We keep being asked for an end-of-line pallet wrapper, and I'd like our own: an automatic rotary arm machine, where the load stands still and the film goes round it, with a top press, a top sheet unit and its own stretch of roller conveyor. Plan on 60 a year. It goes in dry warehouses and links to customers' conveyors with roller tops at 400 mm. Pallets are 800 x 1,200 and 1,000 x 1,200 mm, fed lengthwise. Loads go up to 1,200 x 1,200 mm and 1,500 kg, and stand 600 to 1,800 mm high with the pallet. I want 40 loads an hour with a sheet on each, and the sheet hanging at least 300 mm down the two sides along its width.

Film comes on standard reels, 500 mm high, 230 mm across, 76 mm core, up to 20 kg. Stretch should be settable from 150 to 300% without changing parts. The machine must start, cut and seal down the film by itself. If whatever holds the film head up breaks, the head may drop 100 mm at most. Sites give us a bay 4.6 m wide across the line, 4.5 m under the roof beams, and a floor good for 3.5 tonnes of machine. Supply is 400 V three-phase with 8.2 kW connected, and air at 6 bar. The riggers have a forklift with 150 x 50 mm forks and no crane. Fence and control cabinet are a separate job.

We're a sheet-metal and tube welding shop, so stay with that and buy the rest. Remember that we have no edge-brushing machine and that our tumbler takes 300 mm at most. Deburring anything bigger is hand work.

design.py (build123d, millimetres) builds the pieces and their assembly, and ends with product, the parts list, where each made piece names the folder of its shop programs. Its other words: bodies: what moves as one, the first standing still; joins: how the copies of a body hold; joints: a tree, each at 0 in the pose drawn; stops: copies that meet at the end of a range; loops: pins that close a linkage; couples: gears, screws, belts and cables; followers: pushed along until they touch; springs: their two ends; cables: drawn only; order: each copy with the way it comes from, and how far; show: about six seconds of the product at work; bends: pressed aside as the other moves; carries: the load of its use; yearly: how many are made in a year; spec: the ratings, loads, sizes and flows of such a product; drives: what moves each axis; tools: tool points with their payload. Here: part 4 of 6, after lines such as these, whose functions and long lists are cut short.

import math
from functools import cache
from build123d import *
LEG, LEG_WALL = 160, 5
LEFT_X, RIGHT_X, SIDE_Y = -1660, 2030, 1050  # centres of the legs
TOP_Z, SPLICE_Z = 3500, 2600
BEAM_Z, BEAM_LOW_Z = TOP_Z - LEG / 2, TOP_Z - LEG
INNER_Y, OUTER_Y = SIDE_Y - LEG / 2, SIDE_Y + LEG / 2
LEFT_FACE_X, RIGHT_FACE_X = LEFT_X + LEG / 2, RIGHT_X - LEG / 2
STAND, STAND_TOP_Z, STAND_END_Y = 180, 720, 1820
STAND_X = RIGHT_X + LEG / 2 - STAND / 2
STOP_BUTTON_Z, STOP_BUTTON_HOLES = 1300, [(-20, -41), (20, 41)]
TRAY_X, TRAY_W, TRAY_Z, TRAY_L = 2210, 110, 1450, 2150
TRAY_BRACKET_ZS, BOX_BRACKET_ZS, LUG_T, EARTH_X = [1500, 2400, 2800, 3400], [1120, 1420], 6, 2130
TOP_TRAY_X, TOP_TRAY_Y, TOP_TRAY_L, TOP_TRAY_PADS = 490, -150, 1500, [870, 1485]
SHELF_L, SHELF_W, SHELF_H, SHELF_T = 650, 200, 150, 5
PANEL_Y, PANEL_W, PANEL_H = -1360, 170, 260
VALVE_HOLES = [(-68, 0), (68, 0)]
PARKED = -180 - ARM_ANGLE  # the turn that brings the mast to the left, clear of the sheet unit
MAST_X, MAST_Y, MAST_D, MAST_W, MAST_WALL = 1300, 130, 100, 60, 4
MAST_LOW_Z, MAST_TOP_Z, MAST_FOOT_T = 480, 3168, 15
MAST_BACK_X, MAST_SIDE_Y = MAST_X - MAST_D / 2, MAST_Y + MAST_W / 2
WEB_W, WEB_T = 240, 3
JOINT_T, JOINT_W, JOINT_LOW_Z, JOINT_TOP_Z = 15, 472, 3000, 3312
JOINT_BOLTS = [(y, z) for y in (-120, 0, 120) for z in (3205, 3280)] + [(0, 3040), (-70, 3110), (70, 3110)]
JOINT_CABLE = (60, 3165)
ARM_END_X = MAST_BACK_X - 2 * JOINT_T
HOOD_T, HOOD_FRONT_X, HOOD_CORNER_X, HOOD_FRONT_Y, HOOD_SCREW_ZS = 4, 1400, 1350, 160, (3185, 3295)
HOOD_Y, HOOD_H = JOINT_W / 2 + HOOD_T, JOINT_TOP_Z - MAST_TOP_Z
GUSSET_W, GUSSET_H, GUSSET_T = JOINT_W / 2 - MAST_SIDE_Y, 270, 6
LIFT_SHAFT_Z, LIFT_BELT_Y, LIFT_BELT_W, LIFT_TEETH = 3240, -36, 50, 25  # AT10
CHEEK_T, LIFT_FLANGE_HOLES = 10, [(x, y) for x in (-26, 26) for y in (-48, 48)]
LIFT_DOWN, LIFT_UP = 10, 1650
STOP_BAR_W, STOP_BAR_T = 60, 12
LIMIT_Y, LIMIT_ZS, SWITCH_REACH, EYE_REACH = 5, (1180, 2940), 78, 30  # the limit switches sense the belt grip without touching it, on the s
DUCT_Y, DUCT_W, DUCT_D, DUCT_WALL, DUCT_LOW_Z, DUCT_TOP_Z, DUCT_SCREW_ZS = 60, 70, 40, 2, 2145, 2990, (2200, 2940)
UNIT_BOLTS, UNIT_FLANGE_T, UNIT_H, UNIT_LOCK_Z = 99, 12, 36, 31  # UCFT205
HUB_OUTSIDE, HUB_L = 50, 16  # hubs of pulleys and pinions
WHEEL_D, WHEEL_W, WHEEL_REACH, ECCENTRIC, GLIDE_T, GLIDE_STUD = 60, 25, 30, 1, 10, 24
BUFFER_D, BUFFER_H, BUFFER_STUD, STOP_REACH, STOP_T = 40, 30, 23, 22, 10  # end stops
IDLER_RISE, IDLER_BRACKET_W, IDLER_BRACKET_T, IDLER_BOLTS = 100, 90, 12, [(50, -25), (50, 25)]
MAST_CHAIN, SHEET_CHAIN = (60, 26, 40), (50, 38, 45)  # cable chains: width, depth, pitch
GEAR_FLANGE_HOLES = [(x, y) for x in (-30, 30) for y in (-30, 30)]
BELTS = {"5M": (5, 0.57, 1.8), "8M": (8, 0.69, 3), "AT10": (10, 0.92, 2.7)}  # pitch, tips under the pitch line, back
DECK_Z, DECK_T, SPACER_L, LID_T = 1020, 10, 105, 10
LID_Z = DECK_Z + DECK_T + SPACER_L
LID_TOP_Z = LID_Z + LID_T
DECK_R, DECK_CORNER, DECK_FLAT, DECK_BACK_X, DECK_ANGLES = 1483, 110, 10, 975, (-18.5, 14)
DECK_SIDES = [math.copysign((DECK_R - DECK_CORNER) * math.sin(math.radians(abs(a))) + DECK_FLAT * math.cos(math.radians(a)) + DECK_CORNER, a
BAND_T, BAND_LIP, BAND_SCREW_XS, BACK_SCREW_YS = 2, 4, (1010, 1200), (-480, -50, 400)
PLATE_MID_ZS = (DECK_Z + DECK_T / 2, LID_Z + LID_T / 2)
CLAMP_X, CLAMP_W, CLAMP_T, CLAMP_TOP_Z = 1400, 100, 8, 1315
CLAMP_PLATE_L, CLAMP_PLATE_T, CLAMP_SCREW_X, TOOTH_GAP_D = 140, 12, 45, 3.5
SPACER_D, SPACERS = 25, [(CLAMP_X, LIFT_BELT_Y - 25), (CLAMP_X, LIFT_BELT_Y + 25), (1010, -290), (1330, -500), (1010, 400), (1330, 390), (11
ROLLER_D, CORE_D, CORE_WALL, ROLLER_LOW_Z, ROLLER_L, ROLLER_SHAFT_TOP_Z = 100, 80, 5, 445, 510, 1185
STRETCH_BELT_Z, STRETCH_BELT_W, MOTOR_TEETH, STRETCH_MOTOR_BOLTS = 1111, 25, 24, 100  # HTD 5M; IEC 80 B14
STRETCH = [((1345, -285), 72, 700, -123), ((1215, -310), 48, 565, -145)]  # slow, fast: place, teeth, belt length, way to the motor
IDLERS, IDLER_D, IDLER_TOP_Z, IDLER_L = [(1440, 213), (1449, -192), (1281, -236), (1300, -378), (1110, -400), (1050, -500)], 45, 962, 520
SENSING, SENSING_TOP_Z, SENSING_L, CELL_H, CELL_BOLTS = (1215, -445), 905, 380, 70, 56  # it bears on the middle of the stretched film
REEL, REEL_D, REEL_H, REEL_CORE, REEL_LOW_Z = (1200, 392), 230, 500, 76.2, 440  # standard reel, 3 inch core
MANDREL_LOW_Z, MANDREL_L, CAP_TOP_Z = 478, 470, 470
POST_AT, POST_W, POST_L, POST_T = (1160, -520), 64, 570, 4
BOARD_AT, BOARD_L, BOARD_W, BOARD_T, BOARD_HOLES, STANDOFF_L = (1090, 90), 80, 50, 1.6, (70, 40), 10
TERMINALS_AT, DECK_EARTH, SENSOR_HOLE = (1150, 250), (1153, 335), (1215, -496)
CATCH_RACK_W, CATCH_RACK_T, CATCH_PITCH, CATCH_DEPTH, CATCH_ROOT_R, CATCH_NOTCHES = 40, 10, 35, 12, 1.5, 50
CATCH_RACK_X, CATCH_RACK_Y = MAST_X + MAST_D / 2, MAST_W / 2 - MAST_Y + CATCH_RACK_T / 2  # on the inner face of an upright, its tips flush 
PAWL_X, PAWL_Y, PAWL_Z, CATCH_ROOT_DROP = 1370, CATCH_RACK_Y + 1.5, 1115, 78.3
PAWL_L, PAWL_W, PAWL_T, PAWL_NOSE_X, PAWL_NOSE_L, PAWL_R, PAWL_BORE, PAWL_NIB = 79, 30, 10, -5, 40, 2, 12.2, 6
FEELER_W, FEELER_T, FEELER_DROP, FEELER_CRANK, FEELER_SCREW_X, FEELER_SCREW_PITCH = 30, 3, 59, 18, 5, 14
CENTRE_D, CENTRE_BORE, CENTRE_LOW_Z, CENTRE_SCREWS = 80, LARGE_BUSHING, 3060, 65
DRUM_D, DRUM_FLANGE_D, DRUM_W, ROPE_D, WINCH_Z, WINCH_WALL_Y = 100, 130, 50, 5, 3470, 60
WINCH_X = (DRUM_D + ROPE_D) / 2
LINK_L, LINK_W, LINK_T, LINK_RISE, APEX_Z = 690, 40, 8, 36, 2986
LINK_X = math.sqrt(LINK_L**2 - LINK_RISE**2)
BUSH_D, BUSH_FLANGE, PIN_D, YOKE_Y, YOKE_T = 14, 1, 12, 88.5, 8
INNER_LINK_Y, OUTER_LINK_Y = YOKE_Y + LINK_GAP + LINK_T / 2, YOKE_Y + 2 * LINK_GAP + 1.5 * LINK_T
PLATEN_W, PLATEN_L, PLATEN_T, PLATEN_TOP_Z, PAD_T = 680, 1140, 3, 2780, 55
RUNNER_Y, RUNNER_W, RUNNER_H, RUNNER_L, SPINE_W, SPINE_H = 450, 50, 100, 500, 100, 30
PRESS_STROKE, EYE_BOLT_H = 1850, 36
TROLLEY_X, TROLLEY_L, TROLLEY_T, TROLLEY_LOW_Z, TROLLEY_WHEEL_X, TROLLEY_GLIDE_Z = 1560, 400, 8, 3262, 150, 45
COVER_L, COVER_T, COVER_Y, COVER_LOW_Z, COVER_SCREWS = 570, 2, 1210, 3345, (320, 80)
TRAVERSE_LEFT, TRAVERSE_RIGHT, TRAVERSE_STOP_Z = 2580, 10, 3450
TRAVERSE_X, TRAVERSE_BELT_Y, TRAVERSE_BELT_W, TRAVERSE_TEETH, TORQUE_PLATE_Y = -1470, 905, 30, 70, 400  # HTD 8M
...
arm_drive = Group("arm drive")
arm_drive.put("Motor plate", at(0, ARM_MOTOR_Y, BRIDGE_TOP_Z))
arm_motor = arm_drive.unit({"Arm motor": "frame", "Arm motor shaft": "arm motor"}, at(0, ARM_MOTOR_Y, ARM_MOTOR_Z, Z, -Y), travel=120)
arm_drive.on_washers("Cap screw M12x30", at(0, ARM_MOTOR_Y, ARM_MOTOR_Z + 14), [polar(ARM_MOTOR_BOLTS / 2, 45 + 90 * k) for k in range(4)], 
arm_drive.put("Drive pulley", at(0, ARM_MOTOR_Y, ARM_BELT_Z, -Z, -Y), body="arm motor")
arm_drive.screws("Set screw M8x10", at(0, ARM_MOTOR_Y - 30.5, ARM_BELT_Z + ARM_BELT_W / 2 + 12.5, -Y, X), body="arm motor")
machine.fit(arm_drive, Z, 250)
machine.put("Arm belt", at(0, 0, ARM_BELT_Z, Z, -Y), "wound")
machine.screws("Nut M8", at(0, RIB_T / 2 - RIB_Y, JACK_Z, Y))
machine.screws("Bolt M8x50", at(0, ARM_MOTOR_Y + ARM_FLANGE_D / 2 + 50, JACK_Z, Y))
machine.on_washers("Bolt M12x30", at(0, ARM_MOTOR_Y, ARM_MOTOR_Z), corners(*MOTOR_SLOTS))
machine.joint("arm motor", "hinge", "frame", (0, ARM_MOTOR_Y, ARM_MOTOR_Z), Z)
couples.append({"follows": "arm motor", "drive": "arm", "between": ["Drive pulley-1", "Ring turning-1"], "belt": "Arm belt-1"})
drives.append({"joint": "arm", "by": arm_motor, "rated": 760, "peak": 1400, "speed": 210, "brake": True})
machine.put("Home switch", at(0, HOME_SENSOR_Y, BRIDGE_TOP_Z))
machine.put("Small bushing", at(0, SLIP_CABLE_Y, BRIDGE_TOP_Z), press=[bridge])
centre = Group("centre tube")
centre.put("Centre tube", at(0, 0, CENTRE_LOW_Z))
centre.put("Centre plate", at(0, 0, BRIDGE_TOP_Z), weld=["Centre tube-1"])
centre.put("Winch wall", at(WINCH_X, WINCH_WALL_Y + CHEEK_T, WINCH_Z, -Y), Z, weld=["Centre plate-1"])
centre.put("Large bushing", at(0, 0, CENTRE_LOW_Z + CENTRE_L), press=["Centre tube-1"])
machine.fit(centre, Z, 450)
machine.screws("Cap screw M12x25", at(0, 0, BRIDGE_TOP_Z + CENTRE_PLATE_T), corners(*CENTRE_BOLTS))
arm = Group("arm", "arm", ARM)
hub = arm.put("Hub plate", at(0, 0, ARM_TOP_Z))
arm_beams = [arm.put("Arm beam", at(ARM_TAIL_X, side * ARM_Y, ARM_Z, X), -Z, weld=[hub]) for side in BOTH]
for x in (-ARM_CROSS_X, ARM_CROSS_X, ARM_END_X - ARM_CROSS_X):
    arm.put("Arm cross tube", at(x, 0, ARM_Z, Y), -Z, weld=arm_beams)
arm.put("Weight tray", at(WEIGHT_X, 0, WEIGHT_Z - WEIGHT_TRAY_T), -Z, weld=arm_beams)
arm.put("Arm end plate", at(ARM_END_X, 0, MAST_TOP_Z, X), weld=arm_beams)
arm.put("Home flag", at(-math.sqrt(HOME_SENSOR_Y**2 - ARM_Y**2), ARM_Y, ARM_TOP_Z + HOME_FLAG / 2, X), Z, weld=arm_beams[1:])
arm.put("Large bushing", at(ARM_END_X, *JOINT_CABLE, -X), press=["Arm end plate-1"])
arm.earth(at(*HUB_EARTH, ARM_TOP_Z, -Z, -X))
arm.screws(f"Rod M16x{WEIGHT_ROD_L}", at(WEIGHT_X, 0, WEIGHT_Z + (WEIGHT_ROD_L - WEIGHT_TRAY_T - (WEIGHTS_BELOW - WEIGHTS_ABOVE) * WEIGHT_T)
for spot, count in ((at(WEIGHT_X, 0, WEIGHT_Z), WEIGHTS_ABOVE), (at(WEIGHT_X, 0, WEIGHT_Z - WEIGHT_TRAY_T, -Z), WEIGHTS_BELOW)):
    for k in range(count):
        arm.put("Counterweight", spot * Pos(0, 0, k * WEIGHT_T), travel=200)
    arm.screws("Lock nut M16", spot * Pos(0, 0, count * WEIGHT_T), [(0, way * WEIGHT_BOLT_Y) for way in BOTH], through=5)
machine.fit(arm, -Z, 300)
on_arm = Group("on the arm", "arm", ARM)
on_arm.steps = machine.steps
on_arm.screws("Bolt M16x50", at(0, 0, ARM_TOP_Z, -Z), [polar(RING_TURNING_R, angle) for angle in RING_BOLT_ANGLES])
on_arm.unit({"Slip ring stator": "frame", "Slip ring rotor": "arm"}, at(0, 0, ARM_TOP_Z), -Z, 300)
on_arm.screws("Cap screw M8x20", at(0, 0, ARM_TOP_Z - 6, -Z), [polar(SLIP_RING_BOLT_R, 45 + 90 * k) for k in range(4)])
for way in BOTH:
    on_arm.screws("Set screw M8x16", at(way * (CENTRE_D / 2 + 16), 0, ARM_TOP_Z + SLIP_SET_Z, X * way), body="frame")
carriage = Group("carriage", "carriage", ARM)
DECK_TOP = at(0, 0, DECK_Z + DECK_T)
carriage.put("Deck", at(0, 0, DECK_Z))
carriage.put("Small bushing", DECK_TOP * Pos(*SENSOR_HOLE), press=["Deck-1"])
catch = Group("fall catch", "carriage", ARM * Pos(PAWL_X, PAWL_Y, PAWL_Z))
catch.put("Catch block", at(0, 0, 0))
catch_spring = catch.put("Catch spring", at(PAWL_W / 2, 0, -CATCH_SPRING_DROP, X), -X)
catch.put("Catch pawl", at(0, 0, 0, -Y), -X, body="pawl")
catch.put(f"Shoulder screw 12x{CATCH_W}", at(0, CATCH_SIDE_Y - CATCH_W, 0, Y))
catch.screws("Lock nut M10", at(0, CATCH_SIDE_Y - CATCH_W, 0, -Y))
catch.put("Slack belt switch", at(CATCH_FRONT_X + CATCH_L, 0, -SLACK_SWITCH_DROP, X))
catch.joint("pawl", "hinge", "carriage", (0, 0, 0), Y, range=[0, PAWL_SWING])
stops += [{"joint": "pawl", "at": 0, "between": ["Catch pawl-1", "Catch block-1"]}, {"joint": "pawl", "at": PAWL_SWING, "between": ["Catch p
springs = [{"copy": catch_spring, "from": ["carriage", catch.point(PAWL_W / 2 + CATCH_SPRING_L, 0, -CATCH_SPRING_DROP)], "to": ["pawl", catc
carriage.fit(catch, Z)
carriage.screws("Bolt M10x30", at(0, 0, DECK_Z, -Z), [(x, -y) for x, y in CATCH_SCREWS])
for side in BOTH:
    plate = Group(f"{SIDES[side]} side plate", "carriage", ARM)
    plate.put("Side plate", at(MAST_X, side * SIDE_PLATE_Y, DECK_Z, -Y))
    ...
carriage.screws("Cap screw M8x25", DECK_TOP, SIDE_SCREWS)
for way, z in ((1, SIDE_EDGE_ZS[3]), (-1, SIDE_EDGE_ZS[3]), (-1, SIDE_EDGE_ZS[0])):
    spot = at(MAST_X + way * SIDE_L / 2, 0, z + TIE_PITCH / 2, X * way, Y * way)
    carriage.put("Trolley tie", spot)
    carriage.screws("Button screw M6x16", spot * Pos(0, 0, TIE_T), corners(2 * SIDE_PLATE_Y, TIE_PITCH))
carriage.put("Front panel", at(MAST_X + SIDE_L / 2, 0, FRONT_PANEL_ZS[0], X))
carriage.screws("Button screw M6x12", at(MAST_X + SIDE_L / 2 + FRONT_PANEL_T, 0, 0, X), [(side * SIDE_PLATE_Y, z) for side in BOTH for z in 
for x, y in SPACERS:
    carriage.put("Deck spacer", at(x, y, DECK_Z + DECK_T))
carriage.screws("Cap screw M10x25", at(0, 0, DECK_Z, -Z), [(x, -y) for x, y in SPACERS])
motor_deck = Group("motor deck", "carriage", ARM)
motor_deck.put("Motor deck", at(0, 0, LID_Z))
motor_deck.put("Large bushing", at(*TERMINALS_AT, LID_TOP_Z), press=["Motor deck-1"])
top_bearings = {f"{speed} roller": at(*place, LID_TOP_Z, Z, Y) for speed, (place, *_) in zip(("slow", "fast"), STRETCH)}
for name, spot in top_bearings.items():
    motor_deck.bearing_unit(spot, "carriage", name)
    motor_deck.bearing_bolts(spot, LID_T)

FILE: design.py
for speed, ((x, y), teeth, _, way), (motor_x, motor_y) in zip(("slow", "fast"), STRETCH, STRETCH_MOTORS):
    name, motor_name = f"{speed} roller", f"{speed} motor"
    roller = Group(name, name, ARM)
    shaft = roller.put("Roller shaft", at(x, y, ROLLER_LOW_Z))
    end = roller.put("Roller end", at(x, y, ROLLER_LOW_Z), -Z, weld=[shaft])
    core = roller.put("Roller core", at(x, y, ROLLER_LOW_Z + ROLLER_RIM_T), Z, 750, weld=[end])
    roller.put("Roller end", at(x, y, ROLLER_LOW_Z + ROLLER_L, -Z), Z, 260, weld=[shaft, core])
    roller.put(f"{speed.title()} roller sleeve", at(x, y, ROLLER_LOW_Z), -Z, 520, glue=[core])
    under_deck = at(x, y, DECK_Z, -Z, -Y)
    carriage.bearing_unit(under_deck, "carriage", name)
    carriage.bearing_bolts(under_deck, DECK_T)
    carriage.fit(roller, -Z, 210)
    carriage.lock(under_deck, UNIT_LOCK_Z, name)
    carriage.put("Key", at(x, y, ROLLER_LOW_Z + ROLLER_SHAFT[2][0]), X, 20, name)
    pulley = carriage.keyed_hub(f"{speed.title()} roller pulley", at(x, y, STRETCH_BELT_Z), 100, hub_middle(STRETCH_BELT_W), body=name)
    carriage.joint(name, "hinge", "carriage", (x, y, DECK_Z), Z)

    drive = Group(motor_name, motor_name, ARM)
    motor = drive.unit({"Stretch motor": "carriage", "Stretch motor shaft": motor_name}, at(motor_x, motor_y, LID_TOP_Z, Z, Y))
    motor_pulley = drive.put("Motor pulley", at(motor_x, motor_y, STRETCH_BELT_Z, -Z, Y))
    drive.screws("Set screw M6x8", at(motor_x, motor_y + 20, STRETCH_BELT_Z + STRETCH_BELT_W / 2 + 8.5, Y))
    motor_deck.fit(drive, Z)
    motor_deck.screws("Cap screw M6x20", at(motor_x, motor_y, LID_Z, -Z), [polar(STRETCH_MOTOR_BOLTS / 2, 45 + 90 * k) for k in range(4)])
    carriage.joint(motor_name, "hinge", "carriage", (motor_x, motor_y, LID_Z), Z)
    couples.append({"follows": motor_name, "drive": name, "between": [motor_pulley, pulley], "belt": f"{speed.title()} roller belt-1"})
    drives.append({"joint": name, "by": motor, "rated": 7.5 * teeth / MOTOR_TEETH, "peak": 15 * teeth / MOTOR_TEETH, "speed": 8400 * MOTOR_TEETH / teeth})


def hanging_roller(name, x, y, axle, top_z, roller, roller_top_z, length, size):
    """A roller on two ball bearings, which circlips hold on its axle."""
    group, width = Group(name, "carriage", ARM), {"6805": IDLER_BEARING, "6005": REEL_BEARING}[size][3]
    tube = group.put(roller, at(x, y, roller_top_z - length), body=name)
    rings = [group.unit({f"Inner ring {size}": "carriage", f"Outer ring {size}": name}, at(x, y, z), Z * way, 20) for way, z in ((1, roller_top_z - width), (-1, roller_top_z - length))]
    joins.extend([outer, tube, "press"] for _, outer in rings)
    group.put(axle, at(x, y, top_z), Z, length + 20, press=[inner for inner, _ in rings])  # a push fit on the ground axle
    for z in (roller_top_z, roller_top_z - length - CLIP_T):
        group.put("Circlip", at(x, y, z), "opened")
    group.joint(name, "hinge", "carriage", (x, y, top_z), Z)
    return group


for k, (x, y) in enumerate(IDLERS, 1):
    carriage.fit(hanging_roller(f"idler {k}", x, y, "Idler axle", DECK_Z, "Idler roller", IDLER_TOP_Z, IDLER_L, "6805"), -Z)
carriage.put("Axle socket", at(*REEL, DECK_Z), -Z)
carriage.screws("Cap screw M8x25", DECK_TOP, REEL_SCREWS)
carriage.fit(hanging_roller("reel", *REEL, "Reel axle", DECK_Z, "Reel mandrel", MANDREL_LOW_Z + MANDREL_L, MANDREL_L, "6005"), -Z)
carriage.screws("Bolt M12x30", DECK_TOP, IDLERS + [REEL])
carriage.put("Load cell", at(*SENSING, DECK_Z), -Z)
carriage.screws("Cap screw M8x20", DECK_TOP, CELL_SCREWS)
carriage.fit(hanging_roller("sensing roller", *SENSING, "Sensing axle", DECK_Z - CELL_H, "Sensing roller", SENSING_TOP_Z, SENSING_L, "6805"), -Z)
post = Group("sensor post", "carriage", ARM)
post.put("Sensor post", at(*POST_AT, DECK_Z))
for z in POST_EYE_ZS:
    post.put("Film eye", at(POST_AT[0], POST_AT[1] + 10, DECK_Z + z, X), travel=40)
carriage.fit(post, -Y)
carriage.screws("Cap screw M8x25", DECK_TOP, POST_SCREWS)
carriage.screws("Lock nut M8", at(0, 0, DECK_Z - POST_T, -Z), [(x, -y) for x, y in POST_SCREWS])
for x, y in corners(*BOARD_HOLES, BOARD_AT):
    carriage.put("Standoff", DECK_TOP * Pos(x, y), travel=20)
carriage.put("Amplifier board", DECK_TOP * Pos(*BOARD_AT, STANDOFF_L))
carriage.screws("Cap screw M3x6", DECK_TOP * Pos(*BOARD_AT, STANDOFF_L + BOARD_T), corners(*BOARD_HOLES))
carriage.put("Terminal block", DECK_TOP * Pos(*TERMINALS_AT))
carriage.screws("Cap screw M5x10", DECK_TOP * Pos(0, 0, 2), TERMINAL_SCREWS)

carriage.earth(at(*DECK_EARTH, DECK_Z + DECK_T, Z, -Y))
carriage.fit(motor_deck, Z)
for name, spot in top_bearings.items():
    carriage.lock(spot, UNIT_LOCK_Z, name)
carriage.screws("Cap screw M10x25", at(0, 0, LID_TOP_Z), SPACERS[2:])
carriage.screws("Bolt M10x30", at(0, 0, LID_TOP_Z), CATCH_SCREWS)
for speed, ((x, y), _, _, way) in zip(("Slow", "Fast"), STRETCH):
    carriage.put(f"{speed} roller belt", at(x, y, STRETCH_BELT_Z) * Rot(0, 0, way), "wound")
carriage.put("Back cover", at(DECK_BACK_X - BAND_T, 0, DECK_Z, X), -X)
carriage.put("Warning flap", at(DECK_BACK_X - 2 * BAND_T, 0, DECK_Z, X), -X)
for y in BACK_SCREW_YS:
    plies = 2 if y == BACK_SCREW_YS[-1] else 1
    carriage.screws("Button screw M5x12", at(DECK_BACK_X - plies * BAND_T, y, 0, -X, -Y), [(0, z) for z in PLATE_MID_ZS])
carriage.put("Film reel", at(*REEL, REEL_LOW_Z), -Z, 520)
carriage.put("Reel cap", at(*REEL, REEL_LOW_Z), -Z, 50)
carriage.put("Thumb screw", at(*REEL, CAP_TOP_Z - CAP_FLOOR_T, -Z), travel=40)

# Mast and carriage lift

mast = Group("mast", "arm", ARM)
foot = mast.put("Mast foot", at(MAST_X, 0, MAST_LOW_Z - MAST_FOOT_T))
uprights = {side: mast.put("Mast upright", at(MAST_X, side * MAST_Y, MAST_LOW_Z, Z, X * -side), weld=[foot]) for side in BOTH}
mast.put("Catch rack", at(CATCH_RACK_X, CATCH_RACK_Y, CATCH_ROOT_Z - CATCH_PITCH, -Y), X, weld=[uprights[-1]])  # MIG stitches of 40 every 150 along its back, and across both ends
web = mast.put("Mast web", at(MAST_BACK_X - WEB_T, 0, MAST_LOW_Z, X), -X, weld=uprights.values())
back = mast.put("Mast back plate", at(MAST_BACK_X - JOINT_T, 0, MAST_TOP_Z, X), -X, weld=[web, *uprights.values()])
CHEEK_Y = MAST_Y - MAST_W / 2 + CHEEK_T
for side in BOTH:
    floor = mast.put("Head floor", at(MAST_X, side * (MAST_SIDE_Y + GUSSET_W / 2), MAST_TOP_Z - GUSSET_T), X, weld=[uprights[side], back])
    for way in BOTH:
        mast.put("Mast gusset", at(MAST_X + way * 35, side * MAST_SIDE_Y, MAST_TOP_Z - GUSSET_T, X * side, Y * side), Y * side, weld=[uprights[side], floor])
    mast.put("Head cheek", at(MAST_X, side * (CHEEK_Y - CHEEK_T / 2), LIFT_SHAFT_Z, -Y), Z, weld=[uprights[side], back])
top_stops = [at(MAST_X, side * LIFT_STOP_Y, LID_TOP_Z + LIFT_UP + BUFFER_H, -Z, Y * side) for side in BOTH]
for side, spot in zip(BOTH, top_stops):
    mast.stop_lug("Mast stop lug", spot, uprights[side])
top_buffers = [mast.buffer(spot) for spot in top_stops]
mast.put("Large bushing", at(MAST_BACK_X, *JOINT_CABLE, X), press=[back])
spot = at(MAST_X, LIFT_BRACKET_Y, MAST_LOW_Z, Z, Y)
idler, lift_idler = idler_pulley("lift idler", "arm", ARM, "Lift idler", LIFT_BELT_W, spot)
mast.fit(idler, X)
mast.screws("Cap screw M10x25", spot * Pos(0, 0, IDLER_BRACKET_T), IDLER_BOLTS)
for z in LIMIT_ZS:
    mast.put("Limit switch", at(MAST_BACK_X - WEB_T, LIMIT_Y, z, -X))
mast.put("Mast duct", at(MAST_BACK_X + DUCT_D / 2, DUCT_Y, DUCT_LOW_Z), X)
mast.screws("Cap screw M6x16", at(MAST_BACK_X + DUCT_WALL, DUCT_Y + DUCT_W / 2 - 12, 0, X), [(0, z) for z in DUCT_SCREW_ZS], through=DUCT_D)
mast.screws("Lock nut M6", at(MAST_BACK_X - WEB_T, DUCT_Y + DUCT_W / 2 - 12, 0, -X, -Y), [(0, z) for z in DUCT_SCREW_ZS])
mast.fit(carriage, -Z, 950)
stop_bar = Group("stop bar", "arm", ARM)
stop_bar.put("Stop bar", at(MAST_X, 0, MAST_LOW_Z - MAST_FOOT_T - STOP_BAR_T))
low_buffers = [stop_bar.buffer(at(MAST_X, side * LIFT_STOP_Y, MAST_LOW_Z - MAST_FOOT_T)) for side in BOTH]
mast.fit(stop_bar, -Z)
mast.screws("Bolt M10x25", at(MAST_X, 0, MAST_LOW_Z - MAST_FOOT_T - STOP_BAR_T, -Z), [(0, side * MAST_Y) for side in BOTH])
mast.joint("carriage", "slide", "arm", (MAST_X, 0, DECK_Z), Z, range=[-LIFT_DOWN, LIFT_UP])
stops += [{"joint": "carriage", "at": -LIFT_DOWN, "between": ["Side plate-1", low_buffers[0]]}, {"joint": "carriage", "at": LIFT_UP, "between": ["Motor deck-1", top_buffers[0]]}]

lift = Group("lift shaft", "lift shaft", ARM)
lift.put("Lift shaft", at(MAST_X, 0, LIFT_SHAFT_Z, Y))
lift.put("Key", at(MAST_X, LIFT_SHAFT[2][0], LIFT_SHAFT_Z, Y), X, 20)
lift.keyed_hub("Lift pulley", at(MAST_X, LIFT_BELT_Y, LIFT_SHAFT_Z, -Y), 180, hub_middle(LIFT_BELT_W))
spots = [at(MAST_X, side * CHEEK_Y, LIFT_SHAFT_Z, Y * side, Z) for side in BOTH]
for spot in spots:
    lift.bearing_unit(spot, "arm", "lift shaft", travel=380)
    lift.lock(spot, UNIT_LOCK_Z, "lift shaft")
lift.put("Key", at(MAST_X, LIFT_SHAFT[2][1], LIFT_SHAFT_Z, Y), X, 20)
mast.fit(lift, X)
for spot in spots:
    mast.bearing_bolts(spot)
mast.put("Lift bracket", at(LIFT_BELT_X, LIFT_BELT_Y, LID_TOP_Z), [Z * 2 * BAND_LIP, X * 200], body="carriage")
mast.screws("Cap screw M10x35", at(0, 0, LID_TOP_Z + CLAMP_T), SPACERS[:2], "carriage")
mast.put("Lift belt grip", at(LIFT_BELT_X, LIFT_BELT_Y, CLAMP_Z, X, Z), Z, 2 * CLAMP_PLATE_L, "carriage")
mast.put("Lift belt", at(MAST_X, LIFT_BELT_Y, LIFT_IDLER_Z, Y, Z), "wound")
mast.screws("Cap screw M6x20", at(LIFT_BELT_X + CLAMP_T, LIFT_BELT_Y, CLAMP_Z, X), corners(2 * CLAMP_SCREW_Y, 2 * CLAMP_SCREW_X), "carriage")
# The belt is tightened to 800 N in the run under the grip; then the pawl is pressed back and takes its feeler.
spot = at(PAWL_X, PAWL_Y + PAWL_T / 2, PAWL_Z)
mast.put("Belt feeler", spot, [Y * 100, X * 200], body="pawl")
mast.screws("Button screw M5x12", spot * at(0, FEELER_T, 0, Y), [(x, -z) for x, z in FEELER_SCREWS], "pawl")
mast.put("Bumper", at(0, 0, DECK_Z), X, 520, "carriage")
for way, y in zip(BOTH, DECK_SIDES):
    for z in PLATE_MID_ZS:
        mast.screws("Button screw M5x12", at(0, y + way * BAND_T, z, Y * way), [(x, 0) for x in BAND_SCREW_XS], "carriage")
mast.put("Mast chain", at(MAST_CHAIN_XS[0], DUCT_Y, DUCT_LOW_Z, -Y), "threaded")
mast.screws("Button screw M5x12", at(MAST_BACK_X - WEB_T, DUCT_Y, DUCT_LOW_Z - CHAIN_SCREW_DROP, -X), [(y, 0) for y in chain_screws(MAST_CHAIN[0])])
hood = Group("hood", "arm", ARM)
hood.put("Hood", at(MAST_X, 0, MAST_TOP_Z))
for x, z in LIFT_FLANGE_HOLES:
    hood.weld_nut(8, at(MAST_X + x, HOOD_Y - HOOD_T, LIFT_SHAFT_Z + z, -Y), "Hood-1", Z * HOOD_H)
hood.put("Hood lid", at(MAST_X, 0, JOINT_TOP_Z), weld=["Hood-1"])
mast.fit(hood, X, 200)
for side in BOTH:
    mast.screws("Cap screw M8x20", at(MAST_BACK_X - JOINT_T / 2, side * HOOD_Y, 0, Y * side, Z), [(z, 0) for z in HOOD_SCREW_ZS])
spot = at(MAST_X, HOOD_Y, LIFT_SHAFT_Z, Y, -X)
lift_motor = mast.unit({"Lift gearmotor": "arm", "Lift gearmotor sleeve": "lift shaft"}, spot, travel=230)
places["Lift gearmotor sleeve"][0] *= Rot(0, 0, 180)
for way in BOTH:
    mast.screws("Bolt M8x25", spot * Pos(0, 0, 12), [(x, y) for x, y in LIFT_FLANGE_HOLES if y * way > 0], aside=Plane(spot).y_dir * way * 200)
mast.lock(spot * Rot(0, 0, 180), LIFT_GEAR_LOCK_Z, "lift shaft")
mast.joint("lift shaft", "hinge", "arm", (MAST_X, 0, LIFT_SHAFT_Z), Y)
couples += [{"follows": "lift shaft", "drive": "carriage", "ratio": -360 / (LIFT_TEETH * BELTS["AT10"][0]), "between": ["Lift pulley-1", "Lift belt grip-1"], "belt": "Lift belt-1"},
            {"follows": "lift idler", "drive": "lift shaft", "between": [lift_idler, "Lift pulley-1"], "belt": "Lift belt-1"}]
drives.append({"joint": "carriage", "by": lift_motor, "rated": 2770, "peak": 5000, "speed": 245, "brake": True})
on_arm.fit(mast, X)
on_arm.screws("Bolt M12x30", at(ARM_END_X, 0, 0, -X, -Y), [(-y, z) for y, z in JOINT_BOLTS], singly=True, aside=Z * -500)

# Top press: a pantograph, let down by a winch on the bridge

spot = at(WINCH_X, WINCH_WALL_Y + CHEEK_T, WINCH_Z, Y, Z)
winch = machine.unit({"Winch gearmotor": "frame", "Winch output": "winch"}, spot, Z, 200)
machine.screws("Cap screw M8x20", at(WINCH_X, WINCH_WALL_Y, WINCH_Z, -Y), GEAR_FLANGE_HOLES)
machine.keyed_hub("Winch drum", at(WINCH_X, 0, WINCH_Z, Y, Z), 100, -DRUM_END - HUB_L / 2, -Y, "winch")
machine.joint("winch", "hinge", "frame", (WINCH_X, 0, WINCH_Z), Y, range=[-math.degrees(PRESS_STROKE / WINCH_X), 0])
head = Group("press head")
head.put("Head yoke", at(0, 0, CENTRE_LOW_Z, -Z))
head.put("Bush", at(0, 0, CENTRE_LOW_Z, -Z), Z, 15, press=["Head yoke-1"])
machine.fit(head, -Z)
machine.screws("Cap screw M8x25", at(0, 0, CENTRE_LOW_Z - YOKE_T, -Z), CENTRE_SCREW_PLACES)

press = Group("press", "press")
platen = press.put("Platen", at(0, 0, PLATEN_TOP_Z - PLATEN_T))
spine = press.put("Platen spine", at(0, 0, PLATEN_TOP_Z + SPINE_H / 2, Y), Z, weld=[platen])
for side in BOTH:
    press.put("Platen runner", at(0, side * RUNNER_Y, PLATEN_TOP_Z + RUNNER_H / 2, X), Z, weld=[platen, spine])
press.put("Foot yoke", at(0, 0, PLATEN_TOP_Z + SPINE_H), weld=[spine])
press.put("Eye bolt", at(0, 0, PLATEN_TOP_Z + SPINE_H + YOKE_T))
press.put("Platen pad", at(0, 0, PLATEN_TOP_Z - PLATEN_T - PAD_T / 2, Y), -Z, glue=[platen])


def pivot(across, level):
    """A pin of the pantograph: across is -1, 0 or 1, and the levels count down from the apex."""
    return Vector(across * LINK_X, 0, APEX_Z - level * LINK_RISE)


def link_pair(name, layer, start, end, tubes):
    """Two links on their cross tubes, with a bush in each hole that turns on a pin."""
    group, along, halves = Group(name, name), (end - start).normalized(), round((end - start).length / LINK_L)
    y = INNER_LINK_Y if layer == "inner" else OUTER_LINK_Y
    rungs = [group.put(f"{layer.title()} link tube", at(*(start + along * LINK_L * (k + 0.5)), Y)) for k in tubes]
    for side in BOTH:
        bar = group.put(f"{'Short' if halves == 1 else 'Long'} {layer} link", at(*(start + Y * side * y), Y * side, along), weld=rungs)
        for k in range(halves + 1) if layer == "outer" else range(2 - halves):
            group.put("Bush", at(*(start + along * LINK_L * k + Y * side * (y - LINK_T / 2)), Y * side), Y * -side, 15, press=[bar])
    press.fit(group, Z)


def pins(group, point, body, in_yoke=False):
    for side in BOTH:
        y, length = (YOKE_Y, 20) if in_yoke else (INNER_LINK_Y + LINK_T / 2, 10)
        group.pin(length, at(*(point + Y * side * y), Y * side), LINK_T, body)


link_pair("lower right link", "inner", pivot(0, 4), pivot(1, 3), [0])
link_pair("lower left link", "outer", pivot(0, 4), pivot(-1, 3), [0])
link_pair("inner cross link", "inner", pivot(1, 1), pivot(-1, 3), [0, 1])
link_pair("outer cross link", "outer", pivot(-1, 1), pivot(1, 3), [0])
link_pair("upper left link", "inner", pivot(0, 0), pivot(-1, 1), [0])
link_pair("upper right link", "outer", pivot(0, 0), pivot(1, 1), [0])
pins(press, pivot(0, 4), "press", in_yoke=True)
for point, body in ((pivot(1, 3), "lower right link"), (pivot(-1, 3), "inner cross link"), (pivot(0, 2), "inner cross link"), (pivot(1, 1), "inner cross link"), (pivot(-1, 1), "upper left link")):
    pins(press, point, body)
machine.fit(press, -Z)
pins(machine, pivot(0, 0), "frame", in_yoke=True)
machine.joint("press", "cord", "frame", (0, 0, CENTRE_LOW_Z - YOKE_T), -Z, range=[0, PRESS_STROKE])
for name, on, point in (("upper left link", "frame", pivot(0, 0)), ("upper right link", "frame", pivot(0, 0)), ("outer cross link", "upper left link", pivot(-1, 1)),
                        ("inner cross link", "upper right link", pivot(1, 1)), ("lower left link", "inner cross link", pivot(-1, 3)), ("lower right link", "outer cross link", pivot(1, 3))):
    machine.joint(name, "hinge", on, point, Y)
loops += [{"between": pair, "at": list(point), "axis": [0, 1, 0]}
          for pair, point in ((["outer cross link", "inner cross link"], pivot(0, 2)), (["lower left link", "press"], pivot(0, 4)), (["lower right link", "press"], pivot(0, 4)))]
couples.append({"follows": "press", "drive": "winch", "ratio": -math.radians(WINCH_X), "drum": "Winch drum-1"})
drives.append({"joint": "winch", "by": winch, "rated": 78, "peak": 137, "speed": 210, "brake": True})

# Top sheet unit: traverse

cross = Group("traverse shaft", "traverse shaft")
cross.put("Traverse shaft", at(TRAVERSE_X, 0, BEAM_Z, Y))
cross.put("Key", at(TRAVERSE_X, TRAVERSE_SHAFT[2][1], BEAM_Z, Y), X, 20)
traverse_motor = cross.unit({"Traverse gearmotor": "frame", "Traverse gearmotor sleeve": "traverse shaft"}, at(TRAVERSE_X, TORQUE_PLATE_Y, BEAM_Z, Y), travel=580)
cross.lock(at(TRAVERSE_X, TORQUE_PLATE_Y, BEAM_Z, Y), GEAR_LOCK_Z, "traverse shaft")
spots, traverse_pulleys = [at(TRAVERSE_X, side * INNER_Y, BEAM_Z, Y * -side) for side in BOTH], {}
for side, spot in zip(BOTH, spots):
    cross.put("Key", at(TRAVERSE_X, side * TRAVERSE_SHAFT[2][2], BEAM_Z, Y), X, 20)
    traverse_pulleys[side] = cross.keyed_hub("Traverse pulley", at(TRAVERSE_X, side * TRAVERSE_BELT_Y, BEAM_Z, Y * side), 110, hub_middle(TRAVERSE_BELT_W))
    cross.bearing_unit(spot, "frame", "traverse shaft", Y * side)
    cross.lock(spot, UNIT_LOCK_Z, "traverse shaft")
machine.fit(cross, Z, 200)
for spot in spots:
    machine.bearing_bolts(spot)
machine.screws("Cap screw M8x20", at(TRAVERSE_X, TORQUE_PLATE_Y - CHEEK_T, BEAM_Z, -Y), GEAR_FLANGE_HOLES)
machine.joint("traverse shaft", "hinge", "frame", (TRAVERSE_X, 0, BEAM_Z), Y)

for side in BOTH:
    spot = at(RIGHT_FACE_X, side * TRAVERSE_BRACKET_Y, BEAM_Z, -X, Y * -side)
    idler, traverse_idler = idler_pulley(f"{SIDES[side]} traverse idler", "frame", Location(), "Traverse idler", TRAVERSE_BELT_W, spot)
    machine.fit(idler, Z, 200)
    machine.screws("Cap screw M10x25", spot * Pos(0, 0, IDLER_BRACKET_T), IDLER_BOLTS)
    traverse_buffers = [machine.buffer(spot) for spot in traverse_stops[side]]
    trolley, beam = Group(f"{SIDES[side]} trolley", "traverse"), at(TROLLEY_X, side * SIDE_Y, BEAM_Z, Z, X * -side)
    frame = trolley.put("Trolley frame", beam)
    trolley.put("Belt post", at(TROLLEY_X, side * TRAVERSE_BELT_Y, TRAVERSE_BELT_Z + BELT_POST / 2, X), -Z, weld=[frame])
    hanger_post = trolley.put(f"{SIDES[side].title()} hanger", at(TROLLEY_X, side * HANGER_Y, HANGER_LOW_Z), -Z, weld=[frame])
    trolley.put("Hanger brace", brace((TROLLEY_X - HANGER_L / 2, side * HANGER_Y, TROLLEY_LOW_Z), -X, HANGER_BRACE[0], HANGER_BRACE[3]), -X - Z, weld=[frame, hanger_post])
    for x, z in TROLLEY_WHEELS:
        trolley.track_wheel("Trolley wheel", beam * at(x, -LEG / 2 - GLIDE_T, z, Y), TROLLEY_T)
    for x, z in TROLLEY_GLIDES:
        trolley.glide(beam * at(x, -LEG / 2 - GLIDE_T, z, Y), TROLLEY_T)
    if side < 0:
        trolley.put("Small bushing", at(TROLLEY_CABLE[0], -OUTER_Y - GLIDE_T - TROLLEY_T, TROLLEY_CABLE[1], -Y), press=[frame])
    machine.fit(trolley, Y * side, 300)
    machine.put("Trolley cover", beam, body="traverse")
    machine.screws("Button screw M6x12", at(TROLLEY_X, side * SIDE_Y, TROLLEY_TOP_Z + COVER_T), corners(*COVER_SCREWS), "traverse")
    spot = at(TROLLEY_X, side * TRAVERSE_BELT_Y, TRAVERSE_BELT_Z)
    grip = machine.put("Traverse belt grip", spot, -Z, body="traverse")
    belt = machine.put("Traverse belt", at(TRAVERSE_X, side * TRAVERSE_BELT_Y, BEAM_Z, Y), "wound")
    machine.screws("Cap screw M6x20", spot * at(0, 0, -CLAMP_PLATE_T, -Z), corners(2 * CLAMP_SCREW_X, 2 * GRIP_SCREW_Y), "traverse")
    couples.append({"follows": idler.name, "drive": "traverse shaft", "between": [traverse_idler, traverse_pulleys[side]], "belt": belt})
machine.joint("traverse", "slide", "frame", (TROLLEY_X, 0, BEAM_Z), X, range=[-TRAVERSE_LEFT, TRAVERSE_RIGHT], after={"arm": PARKED})
stops += [{"joint": "traverse", "at": end, "between": [frame, buffer]} for end, buffer in zip((-TRAVERSE_LEFT, TRAVERSE_RIGHT), traverse_buffers)]
couples.append({"follows": "traverse shaft", "drive": "traverse", "ratio": 360 / (TRAVERSE_TEETH * BELTS["8M"][0]), "between": [traverse_pulleys[1], grip], "belt": belt})
drives.append({"joint": "traverse", "by": traverse_motor, "rated": 620, "peak": 1100, "speed": 520, "brake": True})

# Top sheet unit: lift and grippers

on_trolleys = Group("on the trolleys", "traverse")
on_trolleys.steps = machine.steps
tie = Group("tie bar", "traverse")
tie.put("Tie bar", at(TROLLEY_X, 0, TIE_BAR_Z, Y))
spots = [at(TROLLEY_X, side * (TIE_BAR_Y + TIE_END_T), TIE_BAR_Z, Y * -side) for side in BOTH]
for side, spot in zip(BOTH, spots):
    tie.put("Tie bar end", spot, Y * side, weld=["Tie bar-1"])
machine.fit(tie, -X)
for spot in spots:
    on_trolleys.screws("Cap screw M6x12", spot * Pos(0, 0, TIE_END_T), [(0, way * TIE_BOLT_Z) for way in BOTH])
racks = {}

for side in BOTH:
    guide = Group(f"{SIDES[side]} guide", "traverse")
    guide_bar = guide.put("Guide bar", at(GUIDE_X, side * HANGER_Y, GUIDE_LOW_Z))
    spots = [at(GUIDE_FACE_X + STOP_REACH, side * HANGER_Y, BLOCK_Z + way * (BLOCK_L / 2 + travel + BUFFER_H), Z * -way) for way, travel in zip(BOTH, (SHEET_DOWN, SHEET_UP))]
    for spot in spots:
        guide.stop_lug("Guide stop lug", spot, guide_bar)
    sheet_buffers = [guide.buffer(spot) for spot in spots]
    spot = at(GUIDE_FACE_X, side * HANGER_Y, RAIL_LOW_Z, X, Z)
    _, rail_block = guide.unit({"Rail": "traverse", "Rail block": "sheet lift"}, spot)
    places["Rail block"][-1] *= Pos(BLOCK_Z - RAIL_LOW_Z, 0)
    guide.screws("Cap screw M5x16", spot * Pos(0, 0, 9), [(x, 0) for x in RAIL_SCREW_ZS])
    guide.steps[-1]["aside"] = {rail_block: [0, 0, 20]}
    racks[side] = guide.put("Rack", at(RACK_X, side * RACK_Y, RACK_LOW_Z), Y * -side)
    guide.screws("Cap screw M5x25", at(RACK_X + RACK_SCREW_X, side * (RACK_Y - RACK / 2), RACK_LOW_Z, Y * -side, Z), [(z, 0) for z in RACK_SCREW_ZS])
    machine.fit(guide, Y * -side)
    on_trolleys.screws("Cap screw M6x12", at(GUIDE_FACE_X - GUIDE + GUIDE_WALL, side * HANGER_Y, 0, X), [(0, z) for z in GUIDE_BOLT_ZS], through=GUIDE)

slider = Group("slider", "sheet lift")
bar = slider.put("Gripper bar", at(SHEET_X, 0, BAR_Z, Y))
block_plates = {side: at(GUIDE_FACE_X + BLOCK_H, side * HANGER_Y, BLOCK_Z, X, Z * -side) for side in BOTH}
for side in BOTH:
    cheek = slider.put("Slider cheek", at(SHEET_SHAFT_X, side * (SLIDER_Y + SLIDER_T / 2), SHEET_SHAFT_Z, -Y), Y * side, weld=[bar])
    slider.put("Block plate", block_plates[side], weld=[cheek])
slider.put("Sensor arm", at(SENSOR_ARM_X, SLIDER_Y + SLIDER_T / 2, SENSOR_ARM_Z, -Y), -X, weld=[cheek])
slider.put("Valve plate", at(SLIDER_VALVES[0], -SLIDER_OUT_Y, SLIDER_VALVES[1], -Y), weld=["Block plate-1"])
slider.put("Sensor strap", at(STRAP_XS[1], -SLIDER_OUT_Y - VALVE_PLATE_T, STRAP_Z), -Y, weld=["Valve plate-1"])
grippers = []
for k, y in enumerate(GRIPPER_YS, 1):
    grippers.append(slider.unit({"Gripper": "sheet lift", "Gripper finger": f"finger {k}"}, at(SHEET_X, y, BAR_Z - BAR / 2), -Z))
    slider.screws("Cap screw M6x16", at(SHEET_X, y, BAR_Z - BAR / 2 + BAR_WALL), [(0, way * 14) for way in BOTH], through=BAR)
    slider.joint(f"finger {k}", "slide", "sheet lift", (SHEET_X, y, BAR_Z - BAR / 2 - GRIPPER_H), -X, range=[0, GRIPPER_STROKE])
    drives.append({"joint": f"finger {k}", "by": grippers[-1], "rated": 160, "peak": 180, "speed": 100})
sheet_motor = slider.unit({"Sheet gearmotor": "sheet lift", "Sheet gearmotor sleeve": "sheet shaft"}, at(SHEET_SHAFT_X, -SLIDER_Y, SHEET_SHAFT_Z, Y, Z), Z)
places["Sheet gearmotor sleeve"][0] *= Rot(0, 0, 90)
slider.screws("Cap screw M8x20", at(SHEET_SHAFT_X, -SLIDER_Y - SLIDER_T, SHEET_SHAFT_Z, -Y), GEAR_FLANGE_HOLES)
spot = at(SHEET_SHAFT_X, SLIDER_Y, SHEET_SHAFT_Z, -Y, Z)
slider.bearing_unit(spot, "sheet lift", "sheet shaft")
slider.bearing_bolts(spot)
pinion_shaft = Group("sheet shaft", "sheet shaft")
pinion_shaft.put("Sheet shaft", at(SHEET_SHAFT_X, 0, SHEET_SHAFT_Z, Y))
for y in SHEET_SHAFT[2][:2]:
    pinion_shaft.put("Key", at(SHEET_SHAFT_X, y, SHEET_SHAFT_Z, Y), X, 20)
slider.fit(pinion_shaft, -Y, 2 * SHEET_SHAFT_END_Y + 100)
slider.lock(spot, UNIT_LOCK_Z, "sheet shaft")
slider.lock(at(SHEET_SHAFT_X, -SLIDER_Y, SHEET_SHAFT_Z, Y), GEAR_LOCK_Z, "sheet shaft")
slider.put("Key", at(SHEET_SHAFT_X, SHEET_SHAFT[2][2], SHEET_SHAFT_Z, Y), X, 20, "sheet shaft")
for side in BOTH:
    pinion = slider.keyed_hub("Pinion", at(SHEET_SHAFT_X, side * (SHEET_SHAFT_END_Y - PINION_W), SHEET_SHAFT_Z, Y * side), 45, -HUB_L / 2, body="sheet shaft")
for spot in (at(STRAP_XS[0] + 15, -STRAP_Y, STRAP_Z, -Y), at(SENSOR_ARM_X, SLIDER_Y + SLIDER_T, SENSOR_ARM_Z, Y, -X)):
    slider.put("Drop sensor", spot)
    slider.screws("Button screw M6x16", spot * Pos(0, 0, 4))
slider.screws("Lock nut M6", at(STRAP_XS[0] + 15, STRAP_T - STRAP_Y, STRAP_Z, Y))


def valve_island(group, spot, body=None):
    group.put("Valve island", spot, body=body)
    group.screws("Cap screw M5x16", spot * Pos(0, 0, 8), VALVE_HOLES, body)


valve_island(slider, at(SLIDER_VALVES[0], -SLIDER_OUT_Y - VALVE_PLATE_T, SLIDER_VALVES[1], -Y))
machine.fit(slider, [X * 20, Z * -2000, X * -600])
for spot in block_plates.values():
    machine.screws("Cap screw M5x16", spot * Pos(0, 0, SLIDER_T), BLOCK_HOLES, "sheet lift")
machine.joint("sheet lift", "slide", "traverse", (GUIDE_FACE_X, 0, BLOCK_Z), Z, range=[-SHEET_DOWN, SHEET_UP])
machine.joint("sheet shaft", "hinge", "sheet lift", (SHEET_SHAFT_X, 0, SHEET_SHAFT_Z), Y)
stops += [{"joint": "sheet lift", "at": end, "between": [rail_block, buffer]} for end, buffer in zip((-SHEET_DOWN, SHEET_UP), sheet_buffers)]
couples.append({"follows": "sheet shaft", "drive": "sheet lift", "ratio": -math.degrees(2 / (MODULE * PINION_TEETH)), "between": [pinion, racks[1]]})
drives.append({"joint": "sheet lift", "by": sheet_motor, "rated": 1100, "peak": 2000, "speed": 300, "brake": True})
DUCT_FACE_Y = HANGER_Y + HANGER_W / 2 + SHEET_DUCT_D
on_trolleys.put("Sheet duct", at(SHEET_DUCT_X, SHEET_DUCT_D / 2 - DUCT_FACE_Y, SHEET_DUCT_ZS[0]), -X, 200)
on_trolleys.screws("Cap screw M6x10", at(0, SHEET_DUCT_D - DUCT_WALL - DUCT_FACE_Y, 0, -Y), SHEET_DUCT_BOLTS, through=SHEET_DUCT_D)
on_trolleys.put("Sheet chain", at(CHAIN_LOOP_XS[0], SHEET_CHAIN_Y, CHAIN_START_Z, -Y), "threaded")
on_trolleys.screws("Button screw M5x12", at(SHEET_DUCT_X - SHEET_DUCT_W / 2, SHEET_CHAIN_Y, CHAIN_START_Z - CHAIN_SCREW_DROP, -X), [(y, 0) for y in chain_screws(SHEET_CHAIN[0])])

# Top sheet unit: holder with the cutting wire, and the reel's cradle


def rod_block(group, spot, tube):
    for y, z in ROD_BLOCK_SCREWS:
        group.put("Rivet nut", spot * at(ROD_REACH, y, z, -X), travel=25, crimp=[tube])
    group.put("Rod block", spot, -Plane(spot).x_dir)
    group.screws("Cap screw M8x110", spot * at(ROD_FOOT_X - ROD_BLOCK_L, 0, 0, -X, -Y), ROD_BLOCK_SCREWS)
    return spot


rod_blocks = [rod_block(machine, at(ROD_X, side * SIDE_Y, z), f"Right leg-{k}") for k, side in enumerate(BOTH, 1) for z in ROD_BLOCK_ZS]
holder = Group("holder")
holder_bars = [holder.put("Holder beam", at(HOLDER_X, 0, HOLDER_Z, Y)), holder.put("Nip bar", at(NIP_X, 0, NIP_Z, Y), -X)]
for side in BOTH:
    holder.put("Holder end", at(HOLDER_X, side * (HOLDER_L + HOLDER_END_T) / 2, HOLDER_Z, -Y), Y * side, weld=holder_bars)
rod_blocks += [rod_block(holder, at(ROD_X, side * SIDE_Y, HOLDER_Z, Z, -X), holder_bars[0]) for side in BOTH]
holder.put("Nip strip", at(HOLDER_X - HOLDER_W / 2, 0, NIP_Z), glue=[holder_bars[0]])
for y in PICKUP_YS:
    holder.put("Pickup plate", at(NIP_X, y, NIP_TOP_Z))
holder.screws("Button screw M5x8", at(NIP_X, 0, NIP_TOP_Z + PICKUP_T), [(x, middle + y) for middle in PICKUP_YS for x, y in PICKUP_SCREWS])
holder.put("Cutting wire", at(NIP_X, 0, NIP_TOP_Z))
holder.screws("Cap screw M5x12", at(NIP_X, 0, NIP_TOP_Z + 6), WIRE_SCREWS)
machine.fit(holder, [Z * -30, X * -250])
for side in BOTH:
    machine.put("Holder rod", at(ROD_X, side * SIDE_Y, ROD_LOW_Z), travel=420)
for spot in rod_blocks:
    machine.screws("Set screw M8x16", spot * at(0, -ROD_D / 2 - 16, ROD_SET_Z, -Y))


def idle_roller(group, name, axle, shell, spot, half, wall):
    """A bought roller, bolted between two walls."""
    _, roller = group.unit({axle: "frame", shell: name}, spot, Z)
    for way in BOTH:
        group.screws("Bolt M10x25", spot * at(0, 0, way * (half + wall), Z * way))
    group.joint(name, "hinge", "frame", spot.position, Plane(spot).z_dir)
    return roller


cradle = Group("cradle")
rails = [cradle.put("Cradle rail", at(CRADLE_X + way * CRADLE_RAIL_X, 0, CRADLE_RAIL_Z, Y), Z) for way in BOTH]
for side in BOTH:
    cradle.put("Cradle end", at(CRADLE_X, side * (CRADLE_Y + CRADLE_END_T / 2), CRADLE_RAIL_Z, -Y), Y * side, weld=rails)
    cradle.put("Reel stop", at(CRADLE_X, side * (SHEET_W / 2 + 5 + CRADLE_END_T / 2), CRADLE_RAIL_Z, -Y), Z, weld=rails)
    cradle.put("Cradle foot plate", at(CRADLE_X, side * (CRADLE_Y - 60), FOOT_NUT_Z), weld=rails)
    for way in BOTH:
        cradle.levelling_foot(CRADLE_X + way * CRADLE_FOOT_X, side * (CRADLE_Y - 60), FOOT_NUT_Z)
for k, way in enumerate(BOTH, 1):
    idle_roller(cradle, f"cradle roller {k}", "Cradle roller axle", "Cradle roller", at(CRADLE_X + way * CRADLE_ROLLER_X, 0, CRADLE_ROLLER_Z, Y), CRADLE_Y, CRADLE_END_T)
cradle.put("Sheet reel", at(CRADLE_X, 0, SHEET_REEL_Z, Y), Z)
machine.fit(cradle, -X, 350)

# Conveyor

conveyor = Group("conveyor")
conveyor.put("Right channel", at(CHANNEL_X, 0, 0))
for k, y in enumerate(FOOT_YS, 1):
    tie = Group(f"cross tie {k}")
    tube = tie.put("Cross tie", at(0, y, CROSS_Z, X))
    for side in BOTH:
        tie.put("Cross tie end", at(side * (CHANNEL_X - CROSS_END_T), y, CROSS_Z, X * side), weld=[tube])
    conveyor.fit(tie, -X)
conveyor.put("Eye strap", at(0, PALLET_EYE_Y, EYE_STRAP_Z), -X)
chain_shaft = Group("conveyor shaft", "conveyor")
chain_shaft.put("Conveyor shaft", at(0, DRIVE_Y, DRIVE_Z, X, Z))
for x in CONVEYOR_SHAFT[2]:
    chain_shaft.put("Key", at(x, DRIVE_Y, DRIVE_Z, X, Z), Z, 20)
chain_shaft.keyed_hub("Sprocket", at(CHAIN_XS[0], DRIVE_Y, DRIVE_Z, X, Z), 110, 18, -X)
conveyor.fit(chain_shaft, -X, 160)
conveyor.put("Left channel", at(-CHANNEL_X, 0, 0), -X)

for side in BOTH:
    for y in FOOT_YS:
        foot = Group(f"conveyor foot {len(places.get('Foot bracket', [])) + 1}")
        bracket = foot.put("Foot bracket", at(side * CHANNEL_OUT_X, y, BRACKET_ZS[0], Z, X * side))
        foot.put("Foot nut", at(side * FOOT_X, y, FOOT_NUT_Z), -Z, weld=[bracket])
        conveyor.fit(foot, X * side)
    conveyor.screws("Cap screw M8x20", at(side * (CHANNEL_OUT_X + BRACKET_T), 0, 0, X * side, Z), [(z, -side * y) for y, z in CROSS_BOLTS])
    conveyor.screws("Button screw M5x12", at(side * CHANNEL_OUT_X, 0, 0, X * side, Z), [(z, -side * y) for y, z in EYE_STRAP_SCREWS])
conveyor.put("Pallet eye", at(0, PALLET_EYE_Y, EYE_STRAP_Z - CHANNEL_T, -Z), travel=40)
spot = at(-CHANNEL_OUT_X, DRIVE_Y, DRIVE_Z, -X)
conveyor.bearing_unit(spot, "frame", "conveyor")
conveyor.bearing_bolts(spot, CHANNEL_T)
conveyor.lock(spot, UNIT_LOCK_Z, "conveyor")
conveyor.joint("conveyor", "hinge", "frame", (0, DRIVE_Y, DRIVE_Z), -X)
idle_roller(conveyor, "end roller", "End roller axle", "End roller", at(0, END_ROLLER_Y, END_ROLLER_Z, X), CHANNEL_X, CHANNEL_T)
driver, driving, behind = "conveyor", "Sprocket-1", Vector(0, DRIVE_Y, DRIVE_Z)
for k, y in enumerate(reversed(ROLLER_YS)):
    name, axle = f"roller {k + 1}", Vector(0, y, AXLE_Z)
    roller = idle_roller(conveyor, name, "Conveyor roller axle", "Conveyor roller", at(*axle, X), CHANNEL_X, CHANNEL_T)
    chain = conveyor.put("Roller chain", at(CHAIN_XS[k % 2], y, AXLE_Z, X, behind - axle), "wound")
    couples.append({"follows": name, "drive": driver, "between": [roller, driving], "belt": chain})
    driver, driving, behind = name, roller, axle
# The motor lies along the channel, under a wide load, and covers the bolts of two rollers.
conveyor_motor = conveyor.unit({"Conveyor gearmotor": "frame", "Conveyor gearmotor sleeve": "conveyor"}, at(CHANNEL_OUT_X, DRIVE_Y, DRIVE_Z, X, -Y), travel=150)
places["Conveyor gearmotor sleeve"][0] *= Rot(0, 0, -90)
conveyor.screws("Cap screw M8x16", at(CHANNEL_X, DRIVE_Y, DRIVE_Z, -X), GEAR_FLANGE_HOLES)
conveyor.lock(at(CHANNEL_OUT_X, DRIVE_Y, DRIVE_Z, X, Z), GEAR_LOCK_Z, "conveyor")
drives.append({"joint": "conveyor", "by": conveyor_motor, "rated": 68, "peak": 120, "speed": 420})
for side in BOTH:
    for y in FOOT_YS:
        conveyor.levelling_foot(side * FOOT_X, y, FOOT_NUT_Z)

# Film clamp and sealer: both arms rise and pinch the film between them, at the start and at the end of a wrap

clamp = Group("film clamp")
clamp.put("Clamp tray", at(0, 0, 0))
JAW_ARM_X, JAW_ARM_FACE_X = TRAY_WALL_X + BUSH_FLANGE + LINK_T / 2, TRAY_WALL_X + BUSH_FLANGE + LINK_T
for side, name in zip(BOTH, ("sealer", "clamp")):
    jaw, jaw_y = Group(name, name), side * (PIVOT_Y + JAW_MID_X)
    jaw_arm = jaw.put("Jaw arm", at(JAW_ARM_X, side * PIVOT_Y, PIVOT_Z, X * side, Y * side))
    jaw.put("Bush", at(TRAY_WALL_X + BUSH_FLANGE, side * PIVOT_Y, PIVOT_Z, X), -X, 15, press=[jaw_arm])
    if name == "clamp":
        clamp_jaw = jaw.put("Clamp jaw", at(JAW_ARM_FACE_X + JAW_W / 2, jaw_y, PIVOT_Z + JAW_TOP - JAW_STRIP_T - JAW_H / 2, Y, Z), X)
        jaw.put("Jaw strip", at(JAW_ARM_FACE_X + JAW_W / 2, jaw_y, PIVOT_Z + JAW_TOP - JAW_STRIP_T / 2, Y, Z), Z, glue=[clamp_jaw])
    else:
        jaw.put("Seal bar", at(JAW_ARM_FACE_X + JAW_W / 2, jaw_y, PIVOT_Z, Y, Z), X)
    jaw.screws("Cap screw M5x25", at(JAW_ARM_FACE_X + JAW_W, 0, PIVOT_Z, X), [(side * (PIVOT_Y + x), 0) for x in JAW_SCREW_XS])
    clamp.fit(jaw, Z)
    clamp.pin(10, at(TRAY_WALL_X, side * PIVOT_Y, PIVOT_Z, X), CLAMP_TRAY_T)
    barrel, rod = f"{name} cylinder", f"{name} rod"
    cylinder = clamp.unit({"Cylinder barrel": barrel, "Cylinder rod": rod}, at(CYLINDER_X, side * CYLINDER_PIN_Y, CYLINDER_Z, X, Y * -side), X, 60)
    clamp.pin(50, at(TRAY_WALL_X, side * CYLINDER_PIN_Y, CYLINDER_Z, X), CLAMP_TRAY_T)
    clamp.pin(25, at(JAW_ARM_FACE_X, side * (PIVOT_Y - CRANK), CYLINDER_Z, X), LINK_T, name)
    clamp.joint(name, "hinge", "frame", (JAW_ARM_X, side * PIVOT_Y, PIVOT_Z), X * side, range=[0, 90])
    clamp.joint(barrel, "hinge", "frame", (CYLINDER_X, side * CYLINDER_PIN_Y, CYLINDER_Z), X)
    clamp.joint(rod, "slide", barrel, (CYLINDER_X, side * CYLINDER_PIN_Y, CYLINDER_Z), Y * side, range=[0, 2 * CRANK])
    loops.append({"between": [rod, name], "at": [CYLINDER_X, side * (PIVOT_Y - CRANK), CYLINDER_Z], "axis": [1, 0, 0]})
    drives.append({"joint": name, "by": cylinder, "rated": 21, "peak": 25, "speed": 90})  # pulling, at 5 and at 6 bar
valve_island(clamp, at(*CLAMP_VALVES, CHANNEL_LOW_Z, Z, Y))
FLANGE_SCREW_X = CHANNEL_X + CHANNEL_W - 15
conveyor.screws("Bolt M10x25", at(-FLANGE_SCREW_X, 0, CHANNEL_LOW_Z + CHANNEL_T), [(0, y) for y in CLAMP_TRAY_BOLTS], aside=X * -100)
conveyor.fit(clamp, [Z * -30, X * -200])
conveyor.screws("Lock nut M10", at(-FLANGE_SCREW_X, 0, CHANNEL_LOW_Z - CLAMP_TRAY_T, -Z), [(0, y) for y in CLAMP_TRAY_BOLTS])
conveyor.put("Chain guard", at(-CHANNEL_X, 0, 0), travel=170)
conveyor.screws("Button screw M5x8", at(-FLANGE_SCREW_X, 0, CHANNEL_TOP_Z + CHAIN_GUARD_T), [(0, y) for y in GUARD_SCREW_YS[1:]])
machine.fit(conveyor, Y, CONVEYOR_L)


for side, name in zip(BOTH, ("Photo-eye", "Reflector")):
    spot = at(side * FLANGE_SCREW_X, EYE_Y, CHANNEL_TOP_Z + CHAIN_GUARD_T * (side < 0), Z, X * side)
    machine.put(name, spot)
    machine.screws("Button screw M5x12", spot * Pos(0, 0, 3))
TRAY_Y, BOX_Z = -OUTER_Y - LUG_T, sum(BOX_BRACKET_ZS) / 2
machine.put("Riser tray", at(TRAY_X, TRAY_Y, TRAY_Z, -Y, Z))
machine.screws("Button screw M6x12", at(TRAY_X, TRAY_Y - 4, 0, -Y), [(0, z) for z in TRAY_BRACKET_ZS])
machine.put("Junction box", at(TRAY_X, TRAY_Y, BOX_Z, -Y))
machine.screws("Button screw M6x12", at(TRAY_X, TRAY_Y - 3, 0, -Y), [(0, z) for z in BOX_BRACKET_ZS])
machine.earth(at(EARTH_X, TRAY_Y, BOX_BRACKET_ZS[0], -Y, Z))
SHELF_VALVES = (RIGHT_FACE_X - SHELF_L / 2, SHELF_Y - 25, TOP_Z - SHELF_H + SHELF_T)
PANEL_VALVES = (STAND_X, PANEL_Y - LUG_T, STAND_TOP_Z + PANEL_H / 2 + 30)
valve_island(machine, at(*SHELF_VALVES))
valve_island(machine, at(*PANEL_VALVES, -Y))
machine.put("Top tray", at(TOP_TRAY_X, TOP_TRAY_Y, TOP_Z))
machine.screws("Button screw M5x12", at(TOP_TRAY_X, TOP_TRAY_Y, TOP_Z + 4), [(x, 0) for x in TOP_TRAY_PADS])
for x in (LEFT_X, RIGHT_X):
    machine.put("Stop button", at(x, OUTER_Y, STOP_BUTTON_Z, Y, -X))
    machine.screws("Cap screw M4x10", at(x, OUTER_Y + 3, STOP_BUTTON_Z, Y, -X), STOP_BUTTON_HOLES)


machine.put("Top sheet", at(SHEET_X, 0, SHEET_LOW_Z, X), "threaded", body="sheet")
machine.joint("sheet", "hinge", "sheet lift", (SHEET_X, 0, BAR_Z - BAR / 2 - GRIPPER_H - FINGER_L - 2), -Y, range=[0, 88], flexes="Top sheet-1",
              after={"arm": PARKED, "sheet lift": SHEET_UP, "traverse": -1500})

load = Group("load", "pallet")
load.put("Pallet", at(0, 0, CONVEYOR_TOP_Z))
load.put("Load", at(0, 0, CONVEYOR_TOP_Z + PALLET_H), rests=["Pallet-1"])
machine.fit(load, Y, 1200)
machine.joint("pallet", "slide", "frame", (0, 0, CONVEYOR_TOP_Z), Y, range=[0, 3000], loose=True)

# Electrics and air. The cabinet, with its main switch, PLC, inverters and safety relay, stands apart; its two plugs end at the junction box.
#   Each inverter, supply and heater has its own breaker there. The fence, its door switch and the light curtains stand apart too.
#   400 V, 3 x 32 A, from the inverters: arm motor 6.5 A (13 A peak, 2.5 mm2); lift 1.9 A and both stretch motors 2.8 A each (5.6 A peak, 1.5 mm2),
#     through the slip ring; conveyor 1.5 A; winch, traverse and sheet lift 1.1 A each (2.2 A peak, 1.5 mm2).
#     Each motor's cable also holds its earth and, where it has them, its brake pair (24 V 1 A, from a relay output) and its shielded encoder pairs.
#   Earth leads of 6 mm2 go to screws of their own on the portal, the arm and the carriage; slider and conveyor are earthed through their motors.
#   24 V, 10 A, from the cabinet's supply: brakes; home and limit switches; valve islands from
#     PLC outputs; the amplifier board, which excites the load cell and sends 2 to 10 V to an analogue input.
#   24 V 8.5 A for the seal bar and 48 V 8.5 A for the cutting wire, from a transformer through solid-state relays, 2.5 mm2.
#   The two stop buttons lie in series in two channels of the safety relay, which takes the torque off all inverters, drops the brakes and dumps the air.
#   The slack belt switch sees the fall catch's pawl while that is held off; its two outputs reach the same relay by the terminal block and the slip ring.
#   Air, 6 bar, enters at the valves on the stand and goes on to the film clamp, and by the shelf to the grippers.
#   The cables' ties and glands, and the reed switches' short leads to the clamp's valve island, are left out

FLOOR_Y = 1505  # where the cables cross to the conveyor
cables, POWER, SIGNAL, EARTH, AIR = [], "#2a2a2c rubber", "#8a8d90 rubber", "#9ab520 plastic", "#2f9be0 plastic"


def cable(d, finish, *route, group=machine):
    """The route names a body and then corners on it; each corner is rounded to a little over three diameters."""
    nodes, through = [], []
    for item in route:
        if isinstance(item, str):
            body = item
        else:
            nodes.append((body, Vector(item)))
    for (body, start), (onward, end) in zip(nodes, nodes[1:]):
        way = (end - start).normalized()
        reach = min(3.5 * d, 0.49 * (end - start).length)
        first, last = start + way * reach * bool(through), end - way * reach * (end is not nodes[-1][1])
        through += [[body, group.point(*first), group.direction(way)], [onward, group.point(*last), group.direction(way)]]
    cables.append({"d": d, "finish": finish, "through": through})
